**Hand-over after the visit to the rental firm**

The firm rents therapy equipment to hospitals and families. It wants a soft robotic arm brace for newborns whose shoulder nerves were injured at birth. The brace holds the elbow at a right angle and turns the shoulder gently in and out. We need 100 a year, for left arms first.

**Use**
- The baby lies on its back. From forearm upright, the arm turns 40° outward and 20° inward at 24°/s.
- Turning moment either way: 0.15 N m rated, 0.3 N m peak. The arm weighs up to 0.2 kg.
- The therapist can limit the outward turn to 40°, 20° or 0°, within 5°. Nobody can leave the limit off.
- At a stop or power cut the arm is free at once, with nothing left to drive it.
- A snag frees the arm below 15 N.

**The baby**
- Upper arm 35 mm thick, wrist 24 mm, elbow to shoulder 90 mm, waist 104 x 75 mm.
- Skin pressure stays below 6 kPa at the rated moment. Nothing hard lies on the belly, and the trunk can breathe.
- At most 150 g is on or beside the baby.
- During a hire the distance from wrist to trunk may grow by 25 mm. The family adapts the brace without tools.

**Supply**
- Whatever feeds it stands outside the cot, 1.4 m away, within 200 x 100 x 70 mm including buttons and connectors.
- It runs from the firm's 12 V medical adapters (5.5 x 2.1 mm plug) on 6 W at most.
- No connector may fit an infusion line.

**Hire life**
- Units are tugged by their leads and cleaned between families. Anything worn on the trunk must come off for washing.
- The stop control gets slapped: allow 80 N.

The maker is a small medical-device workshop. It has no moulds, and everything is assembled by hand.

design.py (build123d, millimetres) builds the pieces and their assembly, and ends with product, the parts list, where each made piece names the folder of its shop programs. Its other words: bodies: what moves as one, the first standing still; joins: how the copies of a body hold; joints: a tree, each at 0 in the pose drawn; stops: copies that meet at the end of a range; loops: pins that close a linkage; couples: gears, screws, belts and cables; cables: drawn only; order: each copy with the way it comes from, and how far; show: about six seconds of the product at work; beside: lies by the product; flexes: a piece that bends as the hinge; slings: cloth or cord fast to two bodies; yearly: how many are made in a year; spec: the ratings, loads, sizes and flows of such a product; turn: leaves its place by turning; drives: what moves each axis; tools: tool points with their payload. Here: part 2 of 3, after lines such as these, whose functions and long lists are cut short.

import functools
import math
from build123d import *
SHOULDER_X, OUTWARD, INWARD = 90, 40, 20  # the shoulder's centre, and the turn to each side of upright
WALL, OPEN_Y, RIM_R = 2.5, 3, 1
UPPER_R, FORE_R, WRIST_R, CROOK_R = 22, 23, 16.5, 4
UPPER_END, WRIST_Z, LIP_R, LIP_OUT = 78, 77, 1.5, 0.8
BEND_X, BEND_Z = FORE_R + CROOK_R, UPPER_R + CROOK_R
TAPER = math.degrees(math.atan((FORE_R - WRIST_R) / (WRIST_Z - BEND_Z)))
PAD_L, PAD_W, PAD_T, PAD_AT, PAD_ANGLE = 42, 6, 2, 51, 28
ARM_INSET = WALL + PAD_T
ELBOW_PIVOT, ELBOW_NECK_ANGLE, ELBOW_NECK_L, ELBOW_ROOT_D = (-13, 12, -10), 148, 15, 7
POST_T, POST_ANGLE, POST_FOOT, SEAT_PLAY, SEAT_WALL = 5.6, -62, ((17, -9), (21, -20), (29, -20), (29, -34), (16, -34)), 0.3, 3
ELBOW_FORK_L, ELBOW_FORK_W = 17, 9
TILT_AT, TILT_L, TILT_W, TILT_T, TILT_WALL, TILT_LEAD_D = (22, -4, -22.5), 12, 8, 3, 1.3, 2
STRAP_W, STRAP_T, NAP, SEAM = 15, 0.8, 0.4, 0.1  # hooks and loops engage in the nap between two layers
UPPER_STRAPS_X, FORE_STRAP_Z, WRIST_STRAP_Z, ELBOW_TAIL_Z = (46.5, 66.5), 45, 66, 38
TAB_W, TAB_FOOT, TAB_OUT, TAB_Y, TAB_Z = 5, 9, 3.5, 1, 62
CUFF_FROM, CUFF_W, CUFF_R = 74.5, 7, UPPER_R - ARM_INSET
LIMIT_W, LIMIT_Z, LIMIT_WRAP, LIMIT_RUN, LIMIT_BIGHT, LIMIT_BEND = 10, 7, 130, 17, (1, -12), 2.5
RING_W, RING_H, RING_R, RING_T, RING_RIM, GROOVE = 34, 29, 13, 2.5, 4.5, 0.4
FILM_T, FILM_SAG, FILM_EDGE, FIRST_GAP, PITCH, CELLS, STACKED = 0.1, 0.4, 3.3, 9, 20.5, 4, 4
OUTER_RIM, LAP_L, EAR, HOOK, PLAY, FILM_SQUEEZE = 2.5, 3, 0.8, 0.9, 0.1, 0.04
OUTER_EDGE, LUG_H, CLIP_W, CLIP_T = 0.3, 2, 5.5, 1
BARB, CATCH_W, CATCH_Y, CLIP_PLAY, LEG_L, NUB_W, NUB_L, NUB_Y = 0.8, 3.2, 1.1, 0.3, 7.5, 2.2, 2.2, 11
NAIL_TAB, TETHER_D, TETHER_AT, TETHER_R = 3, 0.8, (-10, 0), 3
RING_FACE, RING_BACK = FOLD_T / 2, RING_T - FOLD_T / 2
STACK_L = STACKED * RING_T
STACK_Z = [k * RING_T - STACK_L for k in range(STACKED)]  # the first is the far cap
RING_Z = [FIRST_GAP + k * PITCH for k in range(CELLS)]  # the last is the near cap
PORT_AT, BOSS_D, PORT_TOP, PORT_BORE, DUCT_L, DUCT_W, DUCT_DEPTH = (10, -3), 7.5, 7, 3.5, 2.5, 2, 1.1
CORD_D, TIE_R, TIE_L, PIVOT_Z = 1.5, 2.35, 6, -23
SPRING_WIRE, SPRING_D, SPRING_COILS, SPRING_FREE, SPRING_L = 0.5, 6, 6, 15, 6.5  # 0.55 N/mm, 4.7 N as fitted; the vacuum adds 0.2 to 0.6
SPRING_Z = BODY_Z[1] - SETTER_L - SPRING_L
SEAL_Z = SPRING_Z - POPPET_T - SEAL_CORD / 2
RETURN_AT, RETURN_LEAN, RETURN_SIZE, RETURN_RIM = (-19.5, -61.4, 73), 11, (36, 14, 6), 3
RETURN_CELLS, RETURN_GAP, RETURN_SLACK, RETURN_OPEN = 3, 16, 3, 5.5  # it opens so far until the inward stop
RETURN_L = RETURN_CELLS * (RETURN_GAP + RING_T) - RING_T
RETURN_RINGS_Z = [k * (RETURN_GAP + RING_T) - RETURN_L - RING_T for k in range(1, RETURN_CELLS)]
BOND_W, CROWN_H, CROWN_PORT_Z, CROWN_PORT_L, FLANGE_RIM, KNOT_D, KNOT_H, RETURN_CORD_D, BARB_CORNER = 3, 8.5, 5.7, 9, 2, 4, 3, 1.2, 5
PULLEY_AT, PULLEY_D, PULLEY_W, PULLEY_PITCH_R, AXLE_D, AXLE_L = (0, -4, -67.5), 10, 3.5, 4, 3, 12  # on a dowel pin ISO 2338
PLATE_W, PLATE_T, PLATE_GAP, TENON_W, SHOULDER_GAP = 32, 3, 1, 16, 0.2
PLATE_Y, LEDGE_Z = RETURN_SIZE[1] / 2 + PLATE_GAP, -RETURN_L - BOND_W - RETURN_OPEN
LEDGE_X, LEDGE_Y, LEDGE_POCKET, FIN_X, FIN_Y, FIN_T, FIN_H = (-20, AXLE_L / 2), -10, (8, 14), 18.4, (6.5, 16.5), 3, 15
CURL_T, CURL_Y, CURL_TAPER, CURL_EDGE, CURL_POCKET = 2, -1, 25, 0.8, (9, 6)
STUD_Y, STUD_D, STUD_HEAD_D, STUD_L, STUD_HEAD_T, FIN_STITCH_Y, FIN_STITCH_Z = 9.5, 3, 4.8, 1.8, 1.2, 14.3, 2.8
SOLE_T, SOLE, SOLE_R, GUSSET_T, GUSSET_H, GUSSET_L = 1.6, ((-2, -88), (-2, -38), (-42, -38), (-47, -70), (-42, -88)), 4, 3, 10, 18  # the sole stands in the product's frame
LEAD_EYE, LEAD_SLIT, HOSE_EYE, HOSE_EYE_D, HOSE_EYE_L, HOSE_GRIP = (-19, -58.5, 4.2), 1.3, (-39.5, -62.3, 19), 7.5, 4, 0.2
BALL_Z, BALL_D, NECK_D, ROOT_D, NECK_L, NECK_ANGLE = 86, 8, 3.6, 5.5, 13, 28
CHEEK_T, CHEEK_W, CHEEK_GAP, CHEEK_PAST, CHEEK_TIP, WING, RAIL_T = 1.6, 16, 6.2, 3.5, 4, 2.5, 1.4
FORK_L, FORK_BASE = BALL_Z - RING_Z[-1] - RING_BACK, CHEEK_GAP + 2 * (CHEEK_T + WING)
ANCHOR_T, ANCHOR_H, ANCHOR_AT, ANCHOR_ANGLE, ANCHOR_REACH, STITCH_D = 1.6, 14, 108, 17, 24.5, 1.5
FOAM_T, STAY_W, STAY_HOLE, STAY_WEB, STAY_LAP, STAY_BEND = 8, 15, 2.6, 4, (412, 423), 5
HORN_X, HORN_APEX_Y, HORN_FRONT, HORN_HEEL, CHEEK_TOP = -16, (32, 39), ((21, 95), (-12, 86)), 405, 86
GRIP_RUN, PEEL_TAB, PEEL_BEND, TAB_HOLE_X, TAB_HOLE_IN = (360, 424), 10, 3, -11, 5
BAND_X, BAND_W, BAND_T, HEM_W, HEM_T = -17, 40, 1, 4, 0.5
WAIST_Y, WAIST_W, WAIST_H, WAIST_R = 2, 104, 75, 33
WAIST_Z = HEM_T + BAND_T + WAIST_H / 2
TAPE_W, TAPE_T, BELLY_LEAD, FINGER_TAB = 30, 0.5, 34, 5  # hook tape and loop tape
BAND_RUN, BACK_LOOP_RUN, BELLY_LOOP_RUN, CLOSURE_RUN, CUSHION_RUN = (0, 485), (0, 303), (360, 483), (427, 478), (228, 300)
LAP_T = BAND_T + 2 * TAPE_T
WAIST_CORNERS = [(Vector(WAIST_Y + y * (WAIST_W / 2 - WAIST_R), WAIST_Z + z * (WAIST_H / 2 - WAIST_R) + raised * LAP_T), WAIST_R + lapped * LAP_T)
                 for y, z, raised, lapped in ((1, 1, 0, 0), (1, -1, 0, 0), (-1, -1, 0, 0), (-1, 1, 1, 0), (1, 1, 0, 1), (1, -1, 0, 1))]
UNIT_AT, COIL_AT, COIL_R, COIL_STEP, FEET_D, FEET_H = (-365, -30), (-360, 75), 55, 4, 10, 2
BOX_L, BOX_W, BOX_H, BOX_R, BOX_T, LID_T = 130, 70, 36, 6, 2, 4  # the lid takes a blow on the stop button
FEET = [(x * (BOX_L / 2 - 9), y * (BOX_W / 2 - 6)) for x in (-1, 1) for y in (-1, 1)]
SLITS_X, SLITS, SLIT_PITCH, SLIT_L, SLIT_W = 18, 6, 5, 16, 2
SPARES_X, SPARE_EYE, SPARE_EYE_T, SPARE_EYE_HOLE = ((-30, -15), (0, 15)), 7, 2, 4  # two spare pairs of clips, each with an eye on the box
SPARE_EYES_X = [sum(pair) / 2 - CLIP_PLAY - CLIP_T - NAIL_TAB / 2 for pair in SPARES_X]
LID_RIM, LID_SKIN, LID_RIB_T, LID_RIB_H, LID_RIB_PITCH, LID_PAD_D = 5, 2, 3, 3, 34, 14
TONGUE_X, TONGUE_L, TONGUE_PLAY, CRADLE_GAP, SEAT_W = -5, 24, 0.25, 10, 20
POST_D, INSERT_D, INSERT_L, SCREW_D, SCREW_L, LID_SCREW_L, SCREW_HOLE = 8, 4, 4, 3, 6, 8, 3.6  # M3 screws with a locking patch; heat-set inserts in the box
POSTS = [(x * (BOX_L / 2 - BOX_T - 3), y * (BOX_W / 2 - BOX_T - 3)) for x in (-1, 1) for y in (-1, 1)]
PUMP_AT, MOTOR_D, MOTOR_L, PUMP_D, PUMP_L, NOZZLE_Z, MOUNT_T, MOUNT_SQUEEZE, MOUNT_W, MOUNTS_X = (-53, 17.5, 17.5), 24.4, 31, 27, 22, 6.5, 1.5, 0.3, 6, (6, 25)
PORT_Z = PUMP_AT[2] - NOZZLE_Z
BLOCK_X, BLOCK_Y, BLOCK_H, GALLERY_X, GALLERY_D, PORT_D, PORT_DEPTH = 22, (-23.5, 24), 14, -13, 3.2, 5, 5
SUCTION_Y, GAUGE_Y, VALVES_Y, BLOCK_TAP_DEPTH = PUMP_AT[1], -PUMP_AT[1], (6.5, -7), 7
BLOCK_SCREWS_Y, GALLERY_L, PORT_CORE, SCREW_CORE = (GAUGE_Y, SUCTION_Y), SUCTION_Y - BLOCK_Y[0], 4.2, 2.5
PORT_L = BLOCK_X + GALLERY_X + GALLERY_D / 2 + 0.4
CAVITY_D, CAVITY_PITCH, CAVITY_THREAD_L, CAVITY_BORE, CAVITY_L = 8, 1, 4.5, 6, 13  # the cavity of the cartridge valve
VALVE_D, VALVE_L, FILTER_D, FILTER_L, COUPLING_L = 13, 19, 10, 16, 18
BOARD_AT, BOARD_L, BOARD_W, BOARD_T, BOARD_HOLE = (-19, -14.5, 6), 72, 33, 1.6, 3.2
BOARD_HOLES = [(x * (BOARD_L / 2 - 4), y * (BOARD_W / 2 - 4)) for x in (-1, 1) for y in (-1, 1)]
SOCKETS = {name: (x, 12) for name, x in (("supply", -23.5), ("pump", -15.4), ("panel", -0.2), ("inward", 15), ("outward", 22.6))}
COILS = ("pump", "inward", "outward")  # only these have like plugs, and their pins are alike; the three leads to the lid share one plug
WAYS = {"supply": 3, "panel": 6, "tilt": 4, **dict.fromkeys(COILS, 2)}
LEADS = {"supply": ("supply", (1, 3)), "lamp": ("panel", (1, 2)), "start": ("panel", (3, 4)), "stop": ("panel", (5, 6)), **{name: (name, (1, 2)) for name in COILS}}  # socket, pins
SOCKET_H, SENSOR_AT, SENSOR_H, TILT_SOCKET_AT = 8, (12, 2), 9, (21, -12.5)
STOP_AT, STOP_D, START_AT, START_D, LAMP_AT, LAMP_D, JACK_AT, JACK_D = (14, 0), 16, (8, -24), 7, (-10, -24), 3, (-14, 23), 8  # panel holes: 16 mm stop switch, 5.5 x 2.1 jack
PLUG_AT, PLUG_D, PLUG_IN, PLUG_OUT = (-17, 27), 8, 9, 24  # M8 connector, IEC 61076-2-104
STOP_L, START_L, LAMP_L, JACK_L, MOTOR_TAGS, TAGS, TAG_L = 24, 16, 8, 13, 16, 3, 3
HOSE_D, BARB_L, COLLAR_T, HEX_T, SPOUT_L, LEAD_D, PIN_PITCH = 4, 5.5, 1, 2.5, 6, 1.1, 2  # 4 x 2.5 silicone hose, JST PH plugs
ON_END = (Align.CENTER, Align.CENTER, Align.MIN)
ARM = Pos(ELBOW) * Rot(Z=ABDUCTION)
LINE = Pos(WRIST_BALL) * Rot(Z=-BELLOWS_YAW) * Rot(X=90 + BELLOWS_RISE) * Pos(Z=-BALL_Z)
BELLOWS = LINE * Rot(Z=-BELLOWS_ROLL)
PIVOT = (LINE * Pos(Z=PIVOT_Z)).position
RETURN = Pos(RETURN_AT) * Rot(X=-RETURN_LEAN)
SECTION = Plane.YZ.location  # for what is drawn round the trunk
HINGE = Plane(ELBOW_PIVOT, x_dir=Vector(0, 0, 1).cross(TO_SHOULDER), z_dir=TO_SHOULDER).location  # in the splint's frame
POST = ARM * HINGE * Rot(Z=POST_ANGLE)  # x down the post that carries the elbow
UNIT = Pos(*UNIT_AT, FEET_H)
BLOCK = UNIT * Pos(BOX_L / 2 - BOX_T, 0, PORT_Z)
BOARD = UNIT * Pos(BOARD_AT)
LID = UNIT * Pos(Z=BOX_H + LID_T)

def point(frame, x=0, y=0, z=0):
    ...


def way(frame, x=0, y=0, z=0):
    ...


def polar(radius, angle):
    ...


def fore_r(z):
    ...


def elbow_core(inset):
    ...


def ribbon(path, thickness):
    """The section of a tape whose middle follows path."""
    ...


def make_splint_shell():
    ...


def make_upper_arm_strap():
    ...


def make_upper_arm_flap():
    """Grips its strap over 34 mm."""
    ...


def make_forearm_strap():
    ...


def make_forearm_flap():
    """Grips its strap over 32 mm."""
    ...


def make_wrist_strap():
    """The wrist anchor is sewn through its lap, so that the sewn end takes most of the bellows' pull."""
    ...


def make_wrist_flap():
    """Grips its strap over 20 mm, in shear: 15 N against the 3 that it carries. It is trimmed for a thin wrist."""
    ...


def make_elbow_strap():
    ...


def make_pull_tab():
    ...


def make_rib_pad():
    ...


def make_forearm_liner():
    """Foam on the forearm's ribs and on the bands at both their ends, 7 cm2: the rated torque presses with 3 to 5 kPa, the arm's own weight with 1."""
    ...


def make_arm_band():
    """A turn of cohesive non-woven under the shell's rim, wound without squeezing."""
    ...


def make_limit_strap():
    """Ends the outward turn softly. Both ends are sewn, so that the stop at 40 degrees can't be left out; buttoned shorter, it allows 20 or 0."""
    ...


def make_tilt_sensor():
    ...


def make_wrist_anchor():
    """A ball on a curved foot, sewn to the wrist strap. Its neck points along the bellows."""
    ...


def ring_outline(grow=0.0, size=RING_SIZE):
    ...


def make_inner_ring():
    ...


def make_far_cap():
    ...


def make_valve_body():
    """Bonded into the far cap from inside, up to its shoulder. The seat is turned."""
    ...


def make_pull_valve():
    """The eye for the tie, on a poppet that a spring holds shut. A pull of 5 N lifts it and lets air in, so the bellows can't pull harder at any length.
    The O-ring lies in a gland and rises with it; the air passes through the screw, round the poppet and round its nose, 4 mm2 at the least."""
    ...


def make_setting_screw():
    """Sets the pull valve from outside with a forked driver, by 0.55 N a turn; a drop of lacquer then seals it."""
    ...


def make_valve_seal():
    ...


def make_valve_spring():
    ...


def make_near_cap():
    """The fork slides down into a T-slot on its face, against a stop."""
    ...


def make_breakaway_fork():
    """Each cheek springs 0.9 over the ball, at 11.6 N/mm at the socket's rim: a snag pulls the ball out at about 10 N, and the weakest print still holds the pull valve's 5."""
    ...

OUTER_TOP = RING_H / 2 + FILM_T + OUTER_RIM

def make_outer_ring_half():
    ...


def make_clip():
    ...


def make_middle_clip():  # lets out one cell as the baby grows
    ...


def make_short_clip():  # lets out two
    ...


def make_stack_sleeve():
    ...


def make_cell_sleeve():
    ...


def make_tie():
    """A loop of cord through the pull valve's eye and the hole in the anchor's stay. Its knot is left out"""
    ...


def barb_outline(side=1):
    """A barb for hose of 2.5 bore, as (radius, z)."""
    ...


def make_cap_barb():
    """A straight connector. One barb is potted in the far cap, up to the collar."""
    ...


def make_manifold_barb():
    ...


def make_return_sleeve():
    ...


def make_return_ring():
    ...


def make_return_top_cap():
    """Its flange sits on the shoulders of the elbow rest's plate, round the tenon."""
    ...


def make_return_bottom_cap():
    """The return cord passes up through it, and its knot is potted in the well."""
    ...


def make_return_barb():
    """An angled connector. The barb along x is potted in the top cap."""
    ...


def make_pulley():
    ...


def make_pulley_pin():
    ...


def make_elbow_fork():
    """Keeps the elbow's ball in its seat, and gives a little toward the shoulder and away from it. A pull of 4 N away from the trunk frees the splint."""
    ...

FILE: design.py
def make_elbow_rest():
    """Stands on the mattress beside the flank and bears the arm; nothing of it lies on the belly. It carries the seat of the elbow's ball, the return bellows with its
    pulley, and the limit strap, so that their forces close in it. Its ledge stops the bottom cap, and so the inward turn."""
    seat, deep, half = BALL_D / 2 + SEAT_PLAY, 2 * RETURN_L, ELBOW_FORK_W / 2
    with BuildPart() as column:
        with BuildSketch(Plane.XZ.offset(-PLATE_Y)) as plate:
            with Locations((0, BOND_W + SHOULDER_GAP)):
                Rectangle(PLATE_W, deep, align=(Align.CENTER, Align.MAX))
                Rectangle(TENON_W, CROWN_H - BOND_W - SHOULDER_GAP, align=(Align.CENTER, Align.MIN))
            chamfer(plate.vertices().group_by(Axis.Y)[-1], 0.5)
            fillet(plate.vertices().group_by(Axis.X)[0].sort_by(Axis.Y)[-1], SEAT_WALL)
        extrude(amount=-PLATE_T)
        with BuildSketch(Plane.XY.offset(LEDGE_Z)) as ledge:
            Polygon((LEDGE_X[0], LEDGE_Y), (LEDGE_X[1], LEDGE_Y), (LEDGE_X[1], PLATE_Y), (-PLATE_W / 2, PLATE_Y), (LEDGE_X[0], 0), align=None)
            fillet(ledge.vertices().group_by(Axis.Y)[0], RIM_R)
        extrude(amount=-deep - LEDGE_Z + BOND_W + SHOULDER_GAP)
        with Locations((0, PULLEY_AT[1] + PULLEY_D / 2 + RIM_R, PULLEY_AT[2])):
            Box(PULLEY_W + 6 * PLAY, 2 * PULLEY_D, 2 * PULLEY_D, align=(Align.CENTER, Align.MAX, Align.CENTER), mode=Mode.SUBTRACT)
        with Locations(Pos(PULLEY_AT) * Pos(AXLE_L / 2) * Rot(Y=90)):
            CounterSinkHole(AXLE_D / 2 + PLAY / 2, AXLE_D / 2 + 0.4, AXLE_L, 90)
        with BuildSketch(Plane.YZ.offset(FIN_X)):  # the fin for the limit strap
            with Locations((sum(FIN_Y) / 2, LIMIT_Z + LIMIT_W / 2)):
                RectangleRounded(FIN_Y[1] - FIN_Y[0], FIN_H, LIMIT_BEND, align=(Align.CENTER, Align.MAX))
            with Locations([(FIN_STITCH_Y, LIMIT_Z + side * FIN_STITCH_Z) for side in (-1, 1)]):
                Circle(STITCH_D / 2, mode=Mode.SUBTRACT)
        extrude(amount=-FIN_T)
        with Locations(Pos(FIN_X, STUD_Y, LIMIT_Z) * Rot(Y=90)):
            add(turned((0, 0), (STUD_D / 2, 0), (STUD_D / 2, STUD_L), (STUD_HEAD_D / 2, STUD_L), (STUD_HEAD_D / 2, STUD_L + STUD_HEAD_T / 2), (STUD_D / 2, STUD_L + STUD_HEAD_T), (0, STUD_L + STUD_HEAD_T)))
    with BuildPart() as curl:  # the plate's edge curls round the bellows as a rib, so that neither the bellows nor the limit strap bends the plate toward the arm
        with BuildSketch() as section:
            add(ring_outline(PLATE_GAP + CURL_T, RETURN_SIZE))
            add(ring_outline(PLATE_GAP, RETURN_SIZE), mode=Mode.SUBTRACT)
            with Locations((0, CURL_Y)):
                Rectangle(PLATE_W, PLATE_W, align=Align.MIN, mode=Mode.INTERSECT)
            fillet(section.vertices().group_by(Axis.Y)[0], CURL_EDGE)
        extrude(amount=-deep)
        split(bisect_by=Plane((0, PLATE_Y, 0), z_dir=(0, CURL_TAPER, CURL_Y - PLATE_Y)))
        with BuildSketch(Plane.XY.offset(LEDGE_Z)):  # the ledge runs on to the rib's foot, behind the pulley pin's way
            add(ring_outline(PLATE_GAP + CURL_T / 2, RETURN_SIZE))
            with Locations((LEDGE_X[1], CURL_Y)):
                Rectangle(PLATE_W, PLATE_W, align=Align.MIN, mode=Mode.INTERSECT)
        extrude(amount=-deep - LEDGE_Z)
    with BuildPart() as post:
        with BuildSketch() as profile:
            Circle(seat + SEAT_WALL)
            Polygon(polar(half, POST_ANGLE - 90), polar(seat + SEAT_WALL - PLAY, POST_ANGLE + 75), *POST_FOOT, polar(half, POST_ANGLE - 90) + polar(ELBOW_FORK_L + CHEEK_T + SEAT_WALL, POST_ANGLE), align=None)
            with Locations(Rot(Z=ELBOW_NECK_ANGLE + (OUTWARD - INWARD) / 2)):  # open for the neck's whole swing
                Rectangle(2 * seat, 4 * seat, align=(Align.MIN, Align.CENTER), mode=Mode.SUBTRACT)
            SlotCenterPoint((-seat, 0), (0, 0), 2 * seat, mode=Mode.SUBTRACT)
            fillet([profile.vertices().sort_by(Axis.Y)[-1], profile.vertices().sort_by(Axis.X)[0]], RIM_R)
            with Locations(Rot(Z=POST_ANGLE) * Pos(ELBOW_FORK_L - CHEEK_T / 2, half)):  # the slot for the fork's base
                Rectangle(CHEEK_T + 3 * PLAY, 2 * ELBOW_FORK_W, align=(Align.CENTER, Align.MAX), mode=Mode.SUBTRACT)
        extrude(amount=POST_T / 2, both=True)
    with BuildPart() as rest:
        add([RETURN * column.part, RETURN * curl.part, ARM * HINGE * post.part])
        split(bisect_by=Plane.XY)
        with BuildSketch() as sole:
            Polygon(*SOLE, align=None)
            fillet(sole.vertices(), SOLE_R)
        extrude(amount=SOLE_T)
        with Locations(RETURN * Pos(-AXLE_L / 2 - RIM_R, PLATE_Y - RIM_R, LEDGE_Z - SEAT_WALL)):  # the ledge is hollow underneath
            Box(*LEDGE_POCKET, RETURN_GAP, align=Align.MAX, mode=Mode.SUBTRACT)
        with Locations(RETURN * Pos(LEDGE_X[1], CURL_Y + CURL_T, LEDGE_Z - CURL_T)):
            Box(*CURL_POCKET, RETURN_GAP, align=(Align.MIN, Align.MIN, Align.MAX), mode=Mode.SUBTRACT)
        foot = point(RETURN, y=PLATE_Y + PLATE_T / 2, z=LEDGE_Z).Y
        with BuildSketch(Plane.YZ.offset(LEAD_EYE[0])):  # a gusset to the toe; the sensor's lead is pressed through its slit, and gripped
            Polygon((foot - RIM_R, SOLE_T / 2), (foot + GUSSET_L, SOLE_T / 2), (foot + GUSSET_L, SOLE_T), (foot + GUSSET_L / 3, GUSSET_H), (foot, GUSSET_H), align=None)
            with Locations(LEAD_EYE[1:]):
                Circle((TILT_LEAD_D - HOSE_GRIP) / 2, mode=Mode.SUBTRACT)
                Rectangle(LEAD_SLIT, GUSSET_H, align=(Align.CENTER, Align.MIN), mode=Mode.SUBTRACT)
        extrude(amount=GUSSET_T / 2, both=True)
        with BuildSketch(Plane.XY.offset(HOSE_EYE[2])):  # grips the hose, so that a tug on it doesn't reach the barb
            with Locations(HOSE_EYE[:2]):
                Circle(HOSE_EYE_D / 2)
                Rectangle(HOSE_EYE_D, PLATE_T - RIM_R, align=(Align.MIN, Align.CENTER))
                Circle((HOSE_D - HOSE_GRIP) / 2, mode=Mode.SUBTRACT)
        extrude(amount=HOSE_EYE_L / 2, both=True)
    return rest.part


# ---------------------------------------------------------------- torso band, and what is hooked on it


def waist_path(lift, run, lead=1, tail=1):
    """Round the trunk between two bearings, so far off the band's inside, with a straight before and after; y and z of the product."""
    spans = [(centre, radius + lift, max(run[0], 90 * k), min(run[1], 90 * k + 90)) for k, (centre, radius) in enumerate(WAIST_CORNERS)]
    with BuildLine() as path:
        arcs = [ThreePointArc([centre + polar(radius, 90 - bearing) for bearing in (start, (start + end) / 2, end)]) for centre, radius, start, end in spans if start < end]
        for before, after in zip(arcs, arcs[1:]):
            Line(before @ 1, after @ 0)
        Line(arcs[0] @ 0 - arcs[0] % 0 * lead, arcs[0] @ 0)
        Line(arcs[-1] @ 1, arcs[-1] @ 1 + arcs[-1] % 1 * tail)
    return path.wire()


def on_waist(lift, bearing):
    centre, radius = WAIST_CORNERS[int(bearing // 90)]
    return centre + polar(radius + lift, 90 - bearing)


def band_strip(path, thickness, width):
    with BuildPart() as strip:
        extrude(ribbon(path, thickness), width / 2, both=True)
    return strip.part


def band_path(lift=BAND_T / 2):
    return waist_path(lift, BAND_RUN, BELLY_LEAD, FINGER_TAB)


def back_loop_path():
    return waist_path(BAND_T + TAPE_T / 2, BACK_LOOP_RUN, BELLY_LEAD)


def belly_loop_path():
    return waist_path(BAND_T + TAPE_T / 2, BELLY_LOOP_RUN, BELLY_LEAD)


def closure_path():
    return waist_path(-TAPE_T / 2, CLOSURE_RUN)


def rest_grip_path():
    return waist_path(LAP_T - TAPE_T / 2, CUSHION_RUN)


def make_torso_band():
    """Washable stretch non-woven, with nothing stiff sewn to it. Between its two loop tapes 37 mm are bare, and give to the baby's breath."""
    return band_strip(band_path(), BAND_T, BAND_W)


def make_band_hem():
    return band_strip(band_path(BAND_T + HEM_T / 2), HEM_T, HEM_W)


def make_back_loop():  # takes the closure and the elbow rest
    return band_strip(back_loop_path(), TAPE_T, TAPE_W)


def make_belly_loop():  # takes the torso anchor
    return band_strip(belly_loop_path(), TAPE_T, TAPE_W)


def make_band_closure():
    """Hook tape inside the band's outer end. It lies on the far flank, where nothing covers it, and the bare end beyond it is the tab that opens it."""
    return band_strip(closure_path(), TAPE_T, TAPE_W)


def make_rest_grip():  # hook tape that holds the elbow rest anywhere on the flank
    return band_strip(rest_grip_path(), TAPE_T, TAPE_W)


def make_rest_cushion():
    """One of four layers of foam between the elbow rest and the flank."""
    face, back = waist_path(LAP_T, CUSHION_RUN), Axis(point(RETURN, y=PLATE_Y + PLATE_T), way(RETURN, z=1))
    ends = [Vector(end.X, end.Y) for end in (face @ 0, face @ 1)]
    feet = [back.position + back.direction * (Vector(0, end.X, end.Y) - back.position).dot(back.direction) for end in ends]
    with BuildPart() as cushion:
        with BuildSketch():
            with BuildLine():
                add(face)
                Polyline(ends[0], *[(foot.Y, foot.Z) for foot in feet], ends[1])
            make_face()
        extrude(amount=FOAM_T / 2, both=True)
    return cushion.part


TAB_ROOT = on_waist(LAP_T - TAPE_T / 2, GRIP_RUN[1]) + polar(1, -GRIP_RUN[1])
TAB_TIP = TAB_ROOT + polar(PEEL_BEND, 90 - GRIP_RUN[1]) + Vector(PEEL_TAB, -PEEL_BEND)
TAB_HOLE = Vector(TAB_TIP.X - TAB_HOLE_IN, TAB_TIP.Y, TAB_HOLE_X)
STAY_EYE = Vector(point(LINE, z=PIVOT_Z - TIE_R).Y, PIVOT.Z)


def anchor_grip_path():
    with BuildLine() as path:
        add(waist_path(LAP_T - TAPE_T / 2, GRIP_RUN, BELLY_LEAD - 1))
        bend = JernArc(TAB_ROOT, polar(1, -GRIP_RUN[1]), PEEL_BEND, GRIP_RUN[1] % 360)
        Line(bend @ 1, TAB_TIP)
    return path.wire()


def make_anchor_grip():
    """Hook tape under the torso anchor. Its tab peels the anchor off the band, and grips the hose, so that a tug on that doesn't reach the bellows."""
    with BuildPart() as grip:
        add(band_strip(anchor_grip_path(), TAPE_T, TAPE_W))
        with Locations(Pos(TAB_HOLE) * Rot(X=90)):
            Cylinder((HOSE_D - HOSE_GRIP) / 2, 2 * TAPE_T, mode=Mode.SUBTRACT)
    return grip.part


def stay_path():
    lands = on_waist(LAP_T + STRAP_T / 2, STAY_LAP[0])
    with BuildLine() as path:
        FilletPolyline(STAY_EYE - Vector(STAY_HOLE / 2 + STAY_WEB, 0), (HORN_APEX_Y[1], PIVOT.Z), lands - polar(STAY_BEND / 2, -STAY_LAP[0]), lands - polar(1, -STAY_LAP[0]), radius=STAY_BEND)
        add(waist_path(LAP_T + STRAP_T / 2, STAY_LAP))
    return path.wire()


def make_anchor_stay():
    """Webbing that leads the bellows' pull over the horn and down into the hook tape, which so takes it in shear."""
    with BuildPart() as stay:
        add(band_strip(stay_path(), STRAP_T, STAY_W))
        with Locations(Pos(STAY_EYE) * Rot(X=90)):
            Cylinder(STAY_HOLE / 2, 2 * STRAP_T, mode=Mode.SUBTRACT)
    return stay.part


def horn_outline(top):
    belly, heel = on_waist(LAP_T, GRIP_RUN[0]), on_waist(LAP_T, HORN_HEEL)
    corner = on_waist(LAP_T + STRAP_T / 2, STAY_LAP[0]) - polar(STAY_BEND / 2, -STAY_LAP[0])
    with BuildSketch() as horn:
        with BuildLine():
            Polyline(belly, (HORN_FRONT[-1][0], belly.Y), *HORN_FRONT[::-1], (HORN_APEX_Y[0], PIVOT.Z))
            FilletPolyline((HORN_APEX_Y[0], PIVOT.Z), (HORN_APEX_Y[1], PIVOT.Z), corner, radius=STAY_BEND)
            Line(corner, heel)
            ThreePointArc(heel, on_waist(LAP_T, (GRIP_RUN[0] + HORN_HEEL) / 2), belly)
        make_face()
        add(ribbon(stay_path(), STRAP_T), mode=Mode.SUBTRACT)
        with Locations((0, heel.Y)):
            Rectangle(2 * WAIST_W, top - heel.Y, align=(Align.CENTER, Align.MIN), mode=Mode.INTERSECT)
    return horn.face()


def make_torso_anchor():
    """One of the two middle layers of a horn of firm foam, which holds the bellows' far end above the belly. It presses on the band with 0.5 kPa for a limp arm,
    and with 4 when the pull valve opens; a hand folds it over."""
    with BuildPart() as horn:
        extrude(horn_outline(PIVOT.Z), FOAM_T / 2, both=True)
    return horn.part


def make_anchor_cheek():  # widens the horn's foot
    with BuildPart() as cheek:
        extrude(horn_outline(CHEEK_TOP), FOAM_T / 2, both=True)
    return cheek.part


# ---------------------------------------------------------------- pump unit


def cradle(low, high):
    """Two ribs that close round the pump's rubber mounts."""
    with BuildPart() as ribs:
        with Locations([(PUMP_AT[0] + x, PUMP_AT[1], low) for x in MOUNTS_X]):
            Box(MOUNT_W + 3.5, MOTOR_D + 4, high - low, align=ON_END)
        with Locations([Pos(PUMP_AT) * Pos(x) * Rot(Y=90) for x in MOUNTS_X]):
            Cylinder(MOTOR_D / 2 + MOUNT_T / 3, 2 * MOUNT_W, mode=Mode.SUBTRACT)
            Cylinder(MOTOR_D / 2 + MOUNT_T - MOUNT_SQUEEZE, MOUNT_W + 1, mode=Mode.SUBTRACT)
    return ribs.part


def make_box():
    bosses = [(BOARD_AT[0] + x, BOARD_AT[1] + y) for x, y in BOARD_HOLES]
    with BuildPart() as box:
        with BuildSketch():
            RectangleRounded(BOX_L, BOX_W, BOX_R)
        extrude(amount=BOX_H)
        chamfer(box.edges().group_by(Axis.Z)[0], 0.5)
        with BuildSketch(Plane.XY.offset(BOX_T)):
            RectangleRounded(BOX_L - 2 * BOX_T, BOX_W - 2 * BOX_T, BOX_R - BOX_T)
            with Locations(POSTS):
                Circle(POST_D / 2, mode=Mode.SUBTRACT)
        extrude(amount=BOX_H, mode=Mode.SUBTRACT)
        with BuildSketch(Plane.XY.offset(BOX_T)):
            with Locations(bosses):
                Circle(POST_D / 2)
        extrude(amount=BOARD_AT[2] - BOX_T)
        with Locations((BOX_L / 2 - BOX_T - BLOCK_X / 2, sum(BLOCK_Y) / 2, BOX_T)):
            Box(BLOCK_X, SEAT_W, PORT_Z - BLOCK_H / 2 - BOX_T, align=ON_END)  # the manifold's seat
        add(cradle(BOX_T, PUMP_AT[2] - CRADLE_GAP / 2))
        with Locations([(x, (BOX_T - BOX_W) / 2, 0) for x in SPARE_EYES_X]):  # the eyes for the spare clips' cords
            Box(SPARE_EYE_T, SPARE_EYE + BOX_T / 2, SPARE_EYE, align=(Align.CENTER, Align.MAX, Align.MIN))
        with Locations([Pos(x, -(BOX_W + SPARE_EYE) / 2, SPARE_EYE / 2) * Rot(Y=90) for x in SPARE_EYES_X]):
            Cylinder(SPARE_EYE_HOLE / 2, 2 * SPARE_EYE_T, mode=Mode.SUBTRACT)
        with Locations([(x, y, BOX_H) for x, y in POSTS]):
            CounterSinkHole(INSERT_D / 2, INSERT_D / 2 + 0.3, INSERT_L + 2, 90)
        with Locations([(x, y, BOARD_AT[2]) for x, y in bosses]):
            CounterSinkHole(INSERT_D / 2, INSERT_D / 2 + 0.3, INSERT_L + 1, 90)
        with BuildSketch(Plane.YZ.offset(BOX_L / 2)):
            with Locations([(y, PORT_Z) for y in BLOCK_SCREWS_Y]):
                Circle(SCREW_HOLE / 2)
            with Locations([(y, PORT_Z) for y in VALVES_Y]):
                Circle(FILTER_D / 2 + 0.4)
            with Locations(PLUG_AT):
                Circle(PLUG_D / 2 + 0.15)
        extrude(amount=-BOX_T, mode=Mode.SUBTRACT)
        with BuildSketch(Plane.YZ.offset(-BOX_L / 2)):
            with Locations(JACK_AT):
                Circle(JACK_D / 2 + 0.15)
        extrude(amount=BOX_T, mode=Mode.SUBTRACT)
        with BuildSketch(Plane.XZ.offset(-BOX_W / 2)):  # slits for the exhaust and the valves' air
            with Locations((SLITS_X, BOX_H / 2)):
                with GridLocations(SLIT_PITCH, 1, SLITS, 1):
                    SlotOverall(SLIT_L, SLIT_W, rotation=90)
        extrude(amount=BOX_T, mode=Mode.SUBTRACT)
    return box.part


def make_lid():
    with BuildPart() as lid:
        with BuildSketch(Plane.XY.offset(BOX_H)):
            RectangleRounded(BOX_L, BOX_W, BOX_R)
        extrude(amount=LID_T)
        chamfer(lid.edges().group_by(Axis.Z)[-1], 1.5)
        with BuildSketch(Plane.XY.offset(BOX_H)):  # hollow underneath, with pads for the screws and the buttons
            RectangleRounded(BOX_L - 2 * LID_RIM, BOX_W - 2 * LID_RIM, BOX_T)
            with Locations([*POSTS, START_AT]):
                Circle(LID_PAD_D / 2, mode=Mode.SUBTRACT)
            with Locations(STOP_AT):
                Rectangle(LID_RIB_PITCH, 2 * LID_PAD_D, mode=Mode.SUBTRACT)
        extrude(amount=LID_T - LID_SKIN, mode=Mode.SUBTRACT)
        with Locations((*STOP_AT, BOX_H - LID_RIB_H)):  # a rib to each side of the stop button
            with GridLocations(LID_RIB_PITCH, 1, 2, 1):
                Box(LID_RIB_T, BOX_W - 2 * LID_RIM + RIM_R, LID_RIB_H + LID_T - LID_SKIN, align=ON_END)
        with BuildSketch(Plane.XY.offset(BOX_H)):  # tongues that locate it in the box
            with GridLocations(BOX_L - 3 * BOX_T - 2 * TONGUE_PLAY, 1, 2, 1):
                Rectangle(BOX_T, BOX_W / 2)
            with Locations((TONGUE_X, 0)):
                with GridLocations(1, BOX_W - 3 * BOX_T - 2 * TONGUE_PLAY, 1, 2):
                    Rectangle(TONGUE_L, BOX_T)
        extrude(amount=-BOX_T, taper=10)
        add(cradle(PUMP_AT[2] + CRADLE_GAP / 2, BOX_H + LID_T - LID_SKIN))
        with BuildSketch(Plane.XY.offset(BOX_H)):
            with Locations(POSTS):
                Circle(SCREW_HOLE / 2)
            for at, diameter in ((STOP_AT, STOP_D), (START_AT, START_D), (LAMP_AT, LAMP_D)):
                with Locations(at):
                    Circle(diameter / 2 + 0.15)
        extrude(amount=LID_T, mode=Mode.SUBTRACT)
    return lid.part


def make_manifold():
    """One gallery joins the pump, the waists of both valves, the relief valve and the sensor. Each valve's nose opens to the port of its bellows. All ports are M5."""
    with BuildPart() as block:
        with Locations((0, BLOCK_Y[0], 0)):
            Box(BLOCK_X, BLOCK_Y[1] - BLOCK_Y[0], BLOCK_H, align=(Align.MAX, Align.MIN, Align.CENTER))
        with Locations(Plane((GALLERY_X, BLOCK_Y[0], 0), z_dir=(0, -1, 0))):
            Hole(GALLERY_D / 2, GALLERY_L)
            Hole(PORT_D / 2, PORT_DEPTH)
            Hole(PORT_CORE / 2, PORT_DEPTH + 1.5)
        with Locations([Plane((-BLOCK_X, y, 0), z_dir=(-1, 0, 0)) for y in (SUCTION_Y, GAUGE_Y)]):
            Hole(PORT_D / 2, PORT_DEPTH)
            Hole(PORT_CORE / 2, PORT_L)
        with Locations([Plane((-BLOCK_X, y, 0), z_dir=(-1, 0, 0)) for y in VALVES_Y]):
            Hole(CAVITY_D / 2, CAVITY_THREAD_L)
            Hole((CAVITY_D - CAVITY_PITCH) / 2, CAVITY_THREAD_L + 1.5 * CAVITY_PITCH)
            Hole(CAVITY_BORE / 2, CAVITY_L + 0.5)
            Hole(PORT_CORE / 2)
        with Locations([Plane((0, y, 0), z_dir=(1, 0, 0)) for y in VALVES_Y]):
            Hole(PORT_D / 2, PORT_DEPTH)
        with Locations([Plane((0, y, 0), z_dir=(1, 0, 0)) for y in BLOCK_SCREWS_Y]):
            Hole(SCREW_D / 2, BLOCK_TAP_DEPTH)
            Hole(SCREW_CORE / 2, BLOCK_TAP_DEPTH + 1)
    return block.part


def make_control_board():
    with BuildPart() as board:
        with BuildSketch():
            Rectangle(BOARD_L, BOARD_W)
            with Locations(BOARD_HOLES):
                Circle(BOARD_HOLE / 2, mode=Mode.SUBTRACT)
        extrude(amount=BOARD_T)
    return board.part


def make_pump_mount():
    with BuildPart() as mount:
        with BuildSketch():
            Circle(MOTOR_D / 2 + MOUNT_T)
            Circle(MOTOR_D / 2, mode=Mode.SUBTRACT)
        extrude(amount=MOUNT_W / 2, both=True)
    return mount.part


def turned(*outline):
    """A bought round part from its (radius, z) outline."""
    with BuildPart() as part:
        with BuildSketch(Plane.XZ):
            Polygon(*outline, align=None)
        revolve(axis=Axis.Z)
    return part.part


def make_pump():
    with BuildPart() as pump:
        Cylinder(MOTOR_D / 2, MOTOR_L, align=ON_END)
        with Locations((0, 0, MOTOR_L)):
            Cylinder(PUMP_D / 2, PUMP_L, align=ON_END)
        with BuildSketch(Plane.XY.offset(MOTOR_L + PUMP_L)):
            with GridLocations(2 * NOZZLE_Z, 1, 2, 1):
                Circle(1.6)
                Circle(0.9, mode=Mode.SUBTRACT)
        extrude(amount=SPOUT_L)
        with GridLocations(1, MOTOR_TAGS, 1, 2):
            Box(2, 0.5, 2 * TAG_L)  # solder tags
    return pump.part


def make_solenoid_valve():
    """Switched on, it joins its nose to its waist; switched off, to the vent in its back. The nose has its own seals. Its inside is left out"""
    nose, waist, stud = CAVITY_BORE / 2 - 0.02, GALLERY_X + BLOCK_X, CAVITY_THREAD_L - 0.5
    return turned((0.8, -CAVITY_L), (nose, -CAVITY_L), (nose, -waist - GALLERY_D / 2), (2, -waist - GALLERY_D / 2), (2, GALLERY_D / 2 - waist), (nose, GALLERY_D / 2 - waist), (nose, -stud),
                  (CAVITY_D / 2, -stud), (CAVITY_D / 2, 0), (VALVE_D / 2, 0), (VALVE_D / 2, VALVE_L), (0.8, VALVE_L))


def make_relief_valve():
    return turned((0, -4), (PORT_D / 2, -4), (PORT_D / 2, 0), (4.5, 0), (4.5, 6), (3, 6), (3, 9), (0, 9))


def make_filter():
    return turned((1, -4), (PORT_D / 2, -4), (PORT_D / 2, 0), (FILTER_D / 2, 0), (FILTER_D / 2, FILTER_L), (PORT_D / 2, FILTER_L), (PORT_D / 2, FILTER_L - 5), (1, FILTER_L - 5))


def make_coupling():
    return turned((0.8, -4), (PORT_D / 2, -4), (PORT_D / 2, 0), (5, 0), (5, 7), (4, 7), (4, COUPLING_L - BARB_L), *[(r, z + COUPLING_L - BARB_L) for r, z in barb_outline()])


def switch(*outline):
    """A panel switch with two solder tags under its body."""
    with BuildPart() as part:
        add(turned(*outline))
        with Locations((0, 0, outline[0][1])):
            with GridLocations(1, TAGS, 1, 2):
                Box(2, 0.4, 2 * TAG_L)
    return part.part


def make_stop_button():
    return switch((0, -STOP_L), (7, -STOP_L), (7, -12), (STOP_D / 2, -12), (STOP_D / 2, 0), (10, 0), (10, 3), (6, 3), (6, 8), (12, 8), (12, 12), (9, 15), (0, 16))


def make_start_button():
    return switch((0, -START_L), (3, -START_L), (3, -8), (START_D / 2, -8), (START_D / 2, 0), (5, 0), (5, 2), (2.5, 2), (2.5, 5), (0, 5))


def make_lamp():
    return turned((0, -LAMP_L), (LAMP_D / 2, -LAMP_L), (LAMP_D / 2, 0), (2.5, 0), (2.5, 1), (1.5, 1), (1, 2.5), (0, 3))


def make_jack():
    return turned((0, -JACK_L), (3.25, -JACK_L), (3.25, -8), (JACK_D / 2, -8), (JACK_D / 2, 0), (5, 0), (5, 2), (2.8, 2), (2.8, -7), (1, -7), (1, 1), (0, 1))


def make_sensor_plug():
    return turned((0, -PLUG_IN), (3, -PLUG_IN), (3, -6), (PLUG_D / 2, -6), (PLUG_D / 2, 0), (5.5, 0), (5.5, 2), (4.8, 2), (4.8, 16), (2, PLUG_OUT), (0, PLUG_OUT))


def make_nut(thread, flats, height):
    with BuildPart() as nut:
        with BuildSketch():
            RegularPolygon(flats / 2, 6, major_radius=False)
            Circle(thread / 2, mode=Mode.SUBTRACT)
        extrude(amount=-height)
    return nut.part


def make_screw(length):
    return turned((0, -length), (SCREW_D / 2, -length), (SCREW_D / 2, 0), (2.85, 0), (2.85, 0.3), (2.3, 1.1), (1.2, 1.65), (1.2, 0.5), (0, 0.5))


def make_insert():
    return turned((SCREW_D / 2, 0), (SCREW_D / 2, -INSERT_L), (INSERT_D / 2, -INSERT_L), (INSERT_D / 2, 0))


def make_foot():
    return turned((0, -FEET_H), (4.2, -FEET_H), (FEET_D / 2, 0), (0, 0))


def make_socket(pins=2):
    length = (pins - 1) * PIN_PITCH
    with BuildPart() as socket:
        Box(length + 3.9, 4.5, 6, align=ON_END)
        Box(length + 3, 3.2, SOCKET_H, align=ON_END)  # with its keyed plug in it
    return socket.part


def make_sensor():
    with BuildPart() as sensor:
        Box(7, 7, 3.5, align=ON_END)
        Cylinder(1.5, SENSOR_H, align=ON_END)
        with Locations((0, 0, SENSOR_H)):
            Hole(0.6, 5)
    return sensor.part


# ---------------------------------------------------------------- the doll that wears it

HIPS = ((-135, 2, 40, 20, 52), (-120, 1, 76, 8, 66), (-100, 0, 96, 3, 76), (-75, 0, 106, 1, 80), (-55, 0, 108, 1, 80), (BAND_X - BAND_W / 2, WAIST_Y, 106, 1, 79))  # x, y, width, back, front
CHEST = ((BAND_X + BAND_W / 2, WAIST_Y, 106, 1, 79), (25, -1, 108, 1, 80), (50, -4, 110, 1, 80), (68, -9, 104, 4, 74), (80, -16, 70, 16, 68))
LEFT_LEG = ((-68, -44, 35, 33), (-99, -47, 43, 35), (-134, -44, 61, 30), (-159, -28, 85, 23), (-166, -11, 100, 19), (-162, 1, 113, 20))  # x, y, z, radius
RIGHT_THIGH = ((-70, 26, 47, 28), (-101, 32, 66, 29), (-131, 30, 79, 27))
RIGHT_SHIN = ((-134, 27, 74, 23), (-152, 14, 48, 24), (-185, -5, 21, 19))
RIGHT_ARM = ((48, 38, 48, 19), (74, 70, 48, 24), (107, 88, 47, 27), (133, 91, 45, 20))
HEAD = ((74, -19, 58, 27), (85, -17, 63, 38), (99, -17, 64, 44), (116, -21, 60, 51), (133, -24, 57, 55), (150, -24, 57, 56), (167, -24, 57, 51), (181, -24, 56, 37), (189, -25, 55, 21), (193, -25, 55, 4))
FACE = (((112, -4, 106, 7), (123, -11, 103, 5)), ((96, -13, 104, 4), (96, 1, 103, 4)), ((90, -12, 100, 4), (90, 1, 99, 4)), ((125, -39, 104, 5), (127, -27, 107, 5)))  # nose, lips, eyelid
DOLL_EAR = ((104, -64, 73, 5), (112, -70, 74, 7), (123, -75, 69, 8))
PALM = ((WRIST_Z, 0, 12.4, 12.2), (84, -1, 15, 12), (92, -2, 18, 11), (101, -3, 19.5, 9), (108, -3, 17, 7), (112, -3, 12, 4))  # z, x, half width, half thickness
FINGERS = (((-16, 0, 104, 4.2), (-20, 3, 112, 4), (-16, 9, 113, 3.6)), ((-10, 0, 107, 4.5), (-11, 3, 118, 4.2), (-6, 10, 119, 3.8)), ((-1, 0, 108, 4.5), (-2, 3, 119, 4.2), (3, 10, 119, 3.8)),
           ((8, 0, 106, 4.5), (7, 3, 117, 4.1), (11, 10, 116, 3.7)), ((11, 3, 90, 6), (17, 8, 96, 5), (18, 13, 102, 4)))
SLEEVE = ((40, 4, 29), (58, 6, 31), (79, 5, 31), (90, 7, 28), (100, 10, 23), (108, 12, 14), (111, 13, 4))  # x, y, radius in the splint's frame
SHOULDER_R, ARM_END = 13, 85
SNAPS, SNAP_D, SNAP_Z = ((17, 7), (-75, 7), (57, -7)), 11, 78


def limb(rows):
    """A smooth round limb through the given places, with domed ends."""
    spine = Edge.make_spline([Vector(*row[:3]) for row in rows], parameters=list(range(len(rows))))
    sizes = Edge.make_spline([Vector(k, row[3]) for k, row in enumerate(rows)], parameters=list(range(len(rows))))
    stations = [(spine @ (k / 8), spine % (k / 8), (sizes @ (k / 8)).Y) for k in range(9)]
    dome = lambda at, along, r, side: [(at + along * side * r * math.sin(t), along, r * math.cos(t)) for t in (0.35, 0.7, 1.05, 1.4)]
    across, circles = stations[0][1].cross(Vector(7, 3, 1)), []
    for at, along, radius in dome(*stations[0], -1)[::-1] + stations + dome(*stations[-1], 1):
        across = (across - along * across.dot(along)).normalized()
        circles.append((Plane(at, x_dir=across, z_dir=along), radius))
    return round_loft(circles)


def trunk_part(rows):
    with BuildPart() as part:
        for x, y, width, back, front in rows:
            with BuildSketch(Plane.YZ.offset(x)):
                with Locations((y, (back + front) / 2)):
                    RectangleRounded(width, front - back, 0.46 * (front - back))
        loft()
    return part.part


def round_loft(planes_and_radii):
    return Solid.make_loft([Wire.make_circle(radius, plane) for plane, radius in planes_and_radii])


def make_doll_head():
    with BuildPart() as head:
        add(round_loft((Plane((x, y, z), x_dir=(0, 0, -1), z_dir=(1, 0, 0)), r) for x, y, z, r in HEAD))
        for feature in (*FACE, DOLL_EAR):
            add(limb(feature))
        add(make_doll_body(), mode=Mode.SUBTRACT)
    return head.part


@functools.cache
def make_doll_body():
    with BuildPart() as body:
        with BuildSketch(Plane.YZ.offset(BAND_X)):
            with Locations((WAIST_Y, WAIST_Z)):
                RectangleRounded(WAIST_W, WAIST_H, WAIST_R)
        extrude(amount=BAND_W / 2, both=True)
        for part in (trunk_part(HIPS), trunk_part(CHEST), limb(LEFT_LEG), limb(RIGHT_THIGH), limb(RIGHT_SHIN), limb(RIGHT_ARM)):
            add(part)
        with Locations(ARM * Pos(UPPER_END)):
            Cylinder(UPPER_R + 2, 2 * (ARM_END + 2 - UPPER_END), rotation=(0, 90, 0), mode=Mode.SUBTRACT)
        with Locations(ARM * Pos(SHOULDER_X)):
            Sphere(SHOULDER_R + PLAY, mode=Mode.SUBTRACT)
        with Locations([(x, y, SNAP_Z) for x, y in SNAPS]):
            Cylinder(SNAP_D / 2, 5, align=ON_END, mode=Mode.SUBTRACT)
    return body.part


def make_doll_sleeve():
    with BuildPart() as cloth:
        add(round_loft((Plane((x, y, 0), x_dir=(0, 0, -1), z_dir=(1, 0, 0)), r) for x, y, r in SLEEVE))
        with Locations(Rot(Y=90)):
            Cone(UPPER_R + 6, UPPER_R + 2, UPPER_END + 2.5, align=ON_END, mode=Mode.SUBTRACT)
            Cylinder(UPPER_R, ARM_END + 2, align=ON_END, mode=Mode.SUBTRACT)
        with Locations((SHOULDER_X, 0, 0)):
            Sphere(SHOULDER_R + 2 * PLAY, mode=Mode.SUBTRACT)
        split(bisect_by=Plane((UPPER_END, -UPPER_R, 0), z_dir=(1, 0.8, 0.45)))
        add(ARM.inverse() * make_doll_body(), mode=Mode.SUBTRACT)
    return cloth.part


def make_doll_snap():
    with BuildPart() as snap:
        Cylinder(SNAP_D / 2, 3, align=ON_END)
        fillet(snap.edges().sort_by(Axis.Z)[-1], 1)
    return snap.part


def make_doll_arm():
    with BuildPart() as arm:
        add(elbow_core(ARM_INSET))
        with BuildSketch(Plane.XZ) as upper:
            with Locations((BEND_X, 0)):
                Rectangle(ARM_END - BEND_X, UPPER_R - ARM_INSET, align=Align.MIN)
            fillet(upper.vertices().group_by(Axis.X)[-1].sort_by(Axis.Y)[-1], 3)
        revolve(axis=Axis.X)
        with Locations((SHOULDER_X, 0, 0)):
            Sphere(SHOULDER_R, rotation=(0, 90, 0))
        with Locations((0, 0, BEND_Z)):
            Cone(FORE_R - ARM_INSET, WRIST_R - ARM_INSET, WRIST_Z - BEND_Z, align=ON_END)
        for z, x, wide, thick in PALM:
            with BuildSketch(Plane.XY.offset(z)):
                with Locations((x, 0)):
                    Ellipse(wide, thick)
        loft()
        for finger in FINGERS:
            add(limb(finger))
    return arm.part


CAP = BELLOWS * Pos(Z=RING_T - STACK_L) * Rot(Y=180)
VALVE = LINE * Pos(Z=RING_T - STACK_L) * Rot(Y=180)
CAP_PORT = CAP * Pos(*PORT_AT, PORT_TOP)

CLIPS = [BELLOWS * Rot(Z=turn) * Pos(0, OUTER_TOP, -STACK_L) * Rot(Y=-90) for turn in (0, 180)]
SPARES = Pos(*UNIT_AT, CLIP_W / 2) * Pos(Y=-BOX_W / 2 - 15)
PUMP = UNIT * Pos(PUMP_AT) * Rot(Y=90)
JACK = UNIT * Pos(-BOX_L / 2, *JACK_AT) * Rot(Y=-90)
PLUG = UNIT * Pos(BOX_L / 2, *PLUG_AT) * Rot(Y=90)
INLETS = [BLOCK * Pos(Y=y) * Rot(Y=90) for y in VALVES_Y]
SUCTION, GAUGE, *VALVES = (BLOCK * Pos(-BLOCK_X, y) * Rot(Y=-90) for y in (SUCTION_Y, GAUGE_Y, *VALVES_Y))
RETURN_PORT = RETURN * Pos(-(RETURN_SIZE[0] + BARB_CORNER) / 2 - 2 * FILM_T, 0, CROWN_PORT_Z)
PULLEY = RETURN * Pos(PULLEY_AT)
HORN = Pos(HORN_X) * SECTION

if __name__ == "__main__":
    waist, flank = Pos(BAND_X) * SECTION, Pos(RETURN_AT[0]) * SECTION
    upper_strap, upper_flap, pad, hem, snap = make_upper_arm_strap(), make_upper_arm_flap(), make_rib_pad(), make_band_hem(), make_doll_snap()
    horn, cheek, cushion, return_ring = make_torso_anchor(), make_anchor_cheek(), make_rest_cushion(), make_return_ring()
    barb, valve, air_filter, coupling = make_manifold_barb(), make_solenoid_valve(), make_filter(), make_coupling()
    ring, half, clip, cell = make_inner_ring(), make_outer_ring_half(), make_clip(), make_cell_sleeve()
    middle_clip, short_clip = make_middle_clip(), make_short_clip()
    screw, lid_screw, insert, foot, mount, socket = make_screw(SCREW_L), make_screw(LID_SCREW_L), make_insert(), make_foot(), make_pump_mount(), make_socket()
    assembly = Compound(children=[
        Pos() * make_doll_body(),  # Doll body-1
        Pos() * make_doll_head(),  # Doll head-1
        ARM * make_doll_sleeve(),  # Doll sleeve-1
        ARM * make_doll_arm(),  # Doll arm-1
        *[Pos(x, y, SNAP_Z) * snap for x, y in SNAPS],  # Doll snap
        ARM * make_splint_shell(),  # Splint shell-1
        *[ARM * Pos(x) * Rot(Y=90) * upper_strap for x in UPPER_STRAPS_X],  # Upper arm strap
        *[ARM * Pos(x) * Rot(Y=90) * upper_flap for x in UPPER_STRAPS_X],  # Upper arm flap
        ARM * Pos(Z=FORE_STRAP_Z) * make_forearm_strap(),  # Forearm strap-1
        ARM * Pos(Z=FORE_STRAP_Z) * make_forearm_flap(),  # Forearm flap-1
        ARM * Pos(Z=WRIST_STRAP_Z) * make_wrist_strap(),  # Wrist strap-1
        ARM * Pos(Z=WRIST_STRAP_Z) * make_wrist_flap(),  # Wrist flap-1
        ARM * Plane.YZ.location * make_elbow_strap(),  # Elbow strap-1
        ARM * Pos(-fore_r(TAB_Z) - STRAP_T, TAB_Y, TAB_Z) * Rot(Y=TAPER - 90) * Rot(X=90) * make_pull_tab(),  # Pull tab-1
        *[ARM * Rot(X=90 + side * PAD_ANGLE) * Pos(PAD_AT, 0, UPPER_R - ARM_INSET) * pad for side in (-1, 1)],  # Rib pad
        ARM * make_forearm_liner(),  # Forearm liner-1
        ARM * Pos(CUFF_FROM) * Rot(Y=90) * make_arm_band(),  # Arm band-1
        ARM * Pos(TILT_AT) * make_tilt_sensor(),  # Tilt sensor-1
        ARM * Pos(Z=WRIST_STRAP_Z) * make_wrist_anchor(),  # Wrist anchor-1
        waist * make_torso_band(),  # Torso band-1
        *[waist * Pos(Z=side * (BAND_W - HEM_W) / 2) * hem for side in (-1, 1)],  # Band hem
        waist * make_back_loop(),  # Back loop-1
        waist * make_belly_loop(),  # Belly loop-1
        waist * make_band_closure(),  # Band closure-1
        HORN * make_anchor_grip(),  # Anchor grip-1
        *[HORN * Pos(Z=side * FOAM_T / 2) * horn for side in (-1, 1)],  # Torso anchor
        *[HORN * Pos(Z=side * 1.5 * FOAM_T) * cheek for side in (-1, 1)],  # Anchor cheek
        HORN * make_anchor_stay(),  # Anchor stay-1
        Pos() * make_elbow_rest(),  # Elbow rest-1
        *[flank * Pos(Z=(k - 1.5) * FOAM_T) * cushion for k in range(4)],  # Rest cushion
        flank * make_rest_grip(),  # Rest grip-1
        POST * Pos(ELBOW_FORK_L) * Rot(Y=-90) * make_elbow_fork(),  # Elbow fork-1
        PULLEY * Rot(Y=90) * make_pulley(),  # Pulley-1
        PULLEY * Pos(-AXLE_L / 2) * Rot(Y=90) * make_pulley_pin(),  # Pulley pin-1
        RETURN * make_return_top_cap(),  # Return top cap-1
        RETURN_PORT * make_return_barb(),  # Return barb-1
        *[RETURN * Pos(Z=z) * return_ring for z in RETURN_RINGS_Z],  # Return ring
        RETURN * make_return_sleeve(),  # Return sleeve-1
        RETURN * Pos(Z=-RETURN_L) * make_return_bottom_cap(),  # Return bottom cap-1
        RETURN * make_limit_strap(),  # Limit strap-1
        LINE * Pos(Z=PIVOT_Z) * make_tie(),  # Tie-1
        CAP * make_far_cap(),  # Far cap-1
        CAP_PORT * make_cap_barb(),  # Cap barb-1
        VALVE * make_valve_body(),  # Valve body-1
        VALVE * make_pull_valve(),  # Pull valve-1
        VALVE * Pos(Z=SEAL_Z) * make_valve_seal(),  # Valve seal-1
        VALVE * Pos(Z=SPRING_Z) * make_valve_spring(),  # Valve spring-1
        VALVE * Pos(Z=SPRING_Z + SPRING_L) * make_setting_screw(),  # Setting screw-1
        *[BELLOWS * Pos(Z=z) * ring for z in STACK_Z[1:] + RING_Z[:-1]],  # Inner ring
        *[BELLOWS * Rot(Z=turn) * Pos(Z=z) * half for turn in (0, 180) for z in STACK_Z + RING_Z[-1:]],  # Outer ring half
        *[place * clip for place in CLIPS],  # Clip
        *[SPARES * Pos(x) * middle_clip for x in SPARES_X[0]],  # Middle clip
        *[SPARES * Pos(x) * short_clip for x in SPARES_X[1]],  # Short clip
        BELLOWS * make_stack_sleeve(),  # Stack sleeve-1
        *[BELLOWS * Pos(Z=z) * cell for z in RING_Z[:-1]],  # Cell sleeve
        BELLOWS * Pos(Z=RING_Z[-1]) * make_near_cap(),  # Near cap-1
        BELLOWS * Pos(Z=BALL_Z - FORK_L) * make_breakaway_fork(),  # Breakaway fork-1
        UNIT * make_box(),  # Box-1
        UNIT * make_lid(),  # Lid-1
        *[UNIT * Pos(x, y) * foot for x, y in FEET],  # Foot
        *[UNIT * Pos(x, y, BOX_H) * insert for x, y in POSTS],  # Insert
        *[BOARD * Pos(x, y) * insert for x, y in BOARD_HOLES],  # Insert
        *[LID * Pos(x, y) * lid_screw for x, y in POSTS],  # Lid screw
        *[BOARD * Pos(x, y, BOARD_T) * screw for x, y in BOARD_HOLES],  # Screw
        *[BLOCK * Pos(BOX_T, y) * Rot(Y=90) * lid_screw for y in BLOCK_SCREWS_Y],  # Manifold screw
        PUMP * make_pump(),  # Pump-1
        *[PUMP * Pos(Z=x) * mount for x in MOUNTS_X],  # Pump mount
        BLOCK * make_manifold(),  # Manifold-1
        *[place * valve for place in VALVES],  # Solenoid valve
        *[place * barb for place in (SUCTION, GAUGE)],  # Manifold barb
        BLOCK * Pos(GALLERY_X, BLOCK_Y[0]) * Rot(X=90) * make_relief_valve(),  # Relief valve-1
        *[place * air_filter for place in INLETS],  # Filter
        INLETS[0] * Pos(Z=FILTER_L) * coupling,  # Inward coupling-1
        INLETS[1] * Pos(Z=FILTER_L) * coupling,  # Outward coupling-1
        BOARD * make_control_board(),  # Control board-1
        *[BOARD * Pos(*SOCKETS[name], BOARD_T) * socket for name in COILS],  # Socket
        BOARD * Pos(*SOCKETS["supply"], BOARD_T) * make_socket(WAYS["supply"]),  # Supply socket-1
        BOARD * Pos(*SOCKETS["panel"], BOARD_T) * make_socket(WAYS["panel"]),  # Panel socket-1
        BOARD * Pos(*TILT_SOCKET_AT, BOARD_T) * make_socket(WAYS["tilt"]),  # Tilt socket-1
        BOARD * Pos(*SENSOR_AT, BOARD_T) * make_sensor(),  # Pressure sensor-1
        LID * Pos(STOP_AT) * make_stop_button(),  # Stop button-1
        LID * Pos(*STOP_AT, -LID_T) * make_nut(STOP_D, 19, 3),  # Stop nut-1
        LID * Pos(START_AT) * make_start_button(),  # Start button-1
        LID * Pos(*START_AT, -LID_T) * make_nut(START_D, 10, 2),  # Start nut-1
        LID * Pos(LAMP_AT) * make_lamp(),  # Lamp-1
        JACK * make_jack(),  # Jack-1
        JACK * Pos(Z=-BOX_T) * make_nut(JACK_D, 11, 2),  # Jack nut-1
        PLUG * make_sensor_plug(),  # Sensor plug-1
        PLUG * Pos(Z=-BOX_T) * make_nut(PLUG_D, 11, 2),  # Plug nut-1
    ])

TURQUOISE, SKIN, SUIT, BLACK, WHITE = "#19b2dc plastic", "#d29a78 plastic", "#8e8a82 fabric", "black fabric", "white fabric"
DOLL = "newborn doll in its suit, left arm turning at the shoulder"
# The skin is one seamless tube, 96 round, stretched 8% over the rings and 5% in their grooves. The rings stand at their pitch on a collapsible mandrel, the tube is
# blown wide and drawn over them, and their glue is cured by UV through the film; then the caps go in and the ends are trimmed. It is listed as one piece for each working cell
FILM = "clear TPU lay-flat tubing 48 x 0.1, cut 200 long"
UP, DOWN, LEFT, RIGHT, FRONT, BACK, ALONG = (0, 0, 1), (0, 0, -1), (-1, 0, 0), (1, 0, 0), (0, -1, 0), (0, 1, 0), way(BELLOWS, z=1)
CELL_BODIES = ["stack", "ring 1", "ring 2", "ring 3", "wrist end"]
SLEEVES = ["Stack sleeve-1", "Cell sleeve-1", "Cell sleeve-2", "Cell sleeve-3"]
CELL_ENDS = ["Inner ring-3", "Inner ring-4", "Inner ring-5", "Inner ring-6", "Near cap-1"]
CELL_FROM = [0] + [z + RING_T for z in RING_Z[:-1]]
CELL_GAPS = [end - start for start, end in zip(CELL_FROM, RING_Z)]
OUTER_RINGS = STACKED + 1
TAPES = [f"{place} {tape}-{k}" for place, k in (("Upper arm", 1), ("Upper arm", 2), ("Forearm", 1), ("Wrist", 1)) for tape in ("strap", "flap")]


def copies(name, last, first=1):
    return [f"{name}-{k}" for k in range(first, last + 1)]


def halves(ring):
    """The upper and the lower half of an outer ring."""
    return [f"Outer ring half-{ring + k * OUTER_RINGS}" for k in (0, 1)]


def made(name, material, finish, **more):
    return {name: {"folder": name.lower().replace(" ", "_"), "material": material, "finish": finish, **more}}


def bought(name, what, finish, grams, **more):
    return {name: {"bought": what, "finish": finish, "grams": grams, **more}}


def thread(d, pitch, length, start=(0, 0, 0), along=DOWN, male=True):
    return {"male": male, "d": d, "pitch": pitch, "from": start, "to": Vector(start) + Vector(along) * length}


def put(names, side=UP, travel=40):
    return {"put": [names] if isinstance(names, str) else names, "from": side, "travel": travel}


def laid(name, how="wound"):
    return {"put": [name], "in_place": how}


def hose(*through):
    return {"d": HOSE_D, "finish": "white silicone", "through": list(through)}


def in_box(at, heading, side=0.0):
    return ["trunk", point(UNIT, *at) + Vector(heading).cross(Vector(UP)).normalized() * side, heading]


def lead(name, route, terminals, apart, heading):
    """A red and a black core, from a plug on the board to the two terminals of its part."""
    socket, pins = LEADS[name]
    plug = BOARD * Pos(*SOCKETS[socket], BOARD_T + SOCKET_H)
    return [{"d": LEAD_D, "finish": f"{colour} plastic",
             "through": [["trunk", point(plug, (pin - (WAYS[socket] + 1) / 2) * PIN_PITCH), UP], *(in_box(*step, side * LEAD_D / 2) for step in route), ["trunk", point(terminals, y=-side * apart / 2), heading]]}
            for colour, side, pin in zip(("red", "black"), (1, -1), pins)]


def tether(clip, side):
    """From the clip's tab to the eye on the far cap, with a bight that lets the clip swing out."""
    through = ((clip * Pos(-CLIP_PLAY - CLIP_T - NAIL_TAB / 2, CLIP_T - LEG_L), (0, -1, 0)), (CAP * Pos(-5, 4 * side, 10), (-1, 0, 1)), (CAP * Pos(-11, 7 * side, 10), (0, side, -2)),
               (CAP * Pos(*TETHER_AT, RING_BACK + TETHER_D * 0.75), (0, -side, 0)))
    return {"d": TETHER_D, "finish": WHITE, "through": [["stack", point(place), way(place, *heading)] for place, heading in through]}
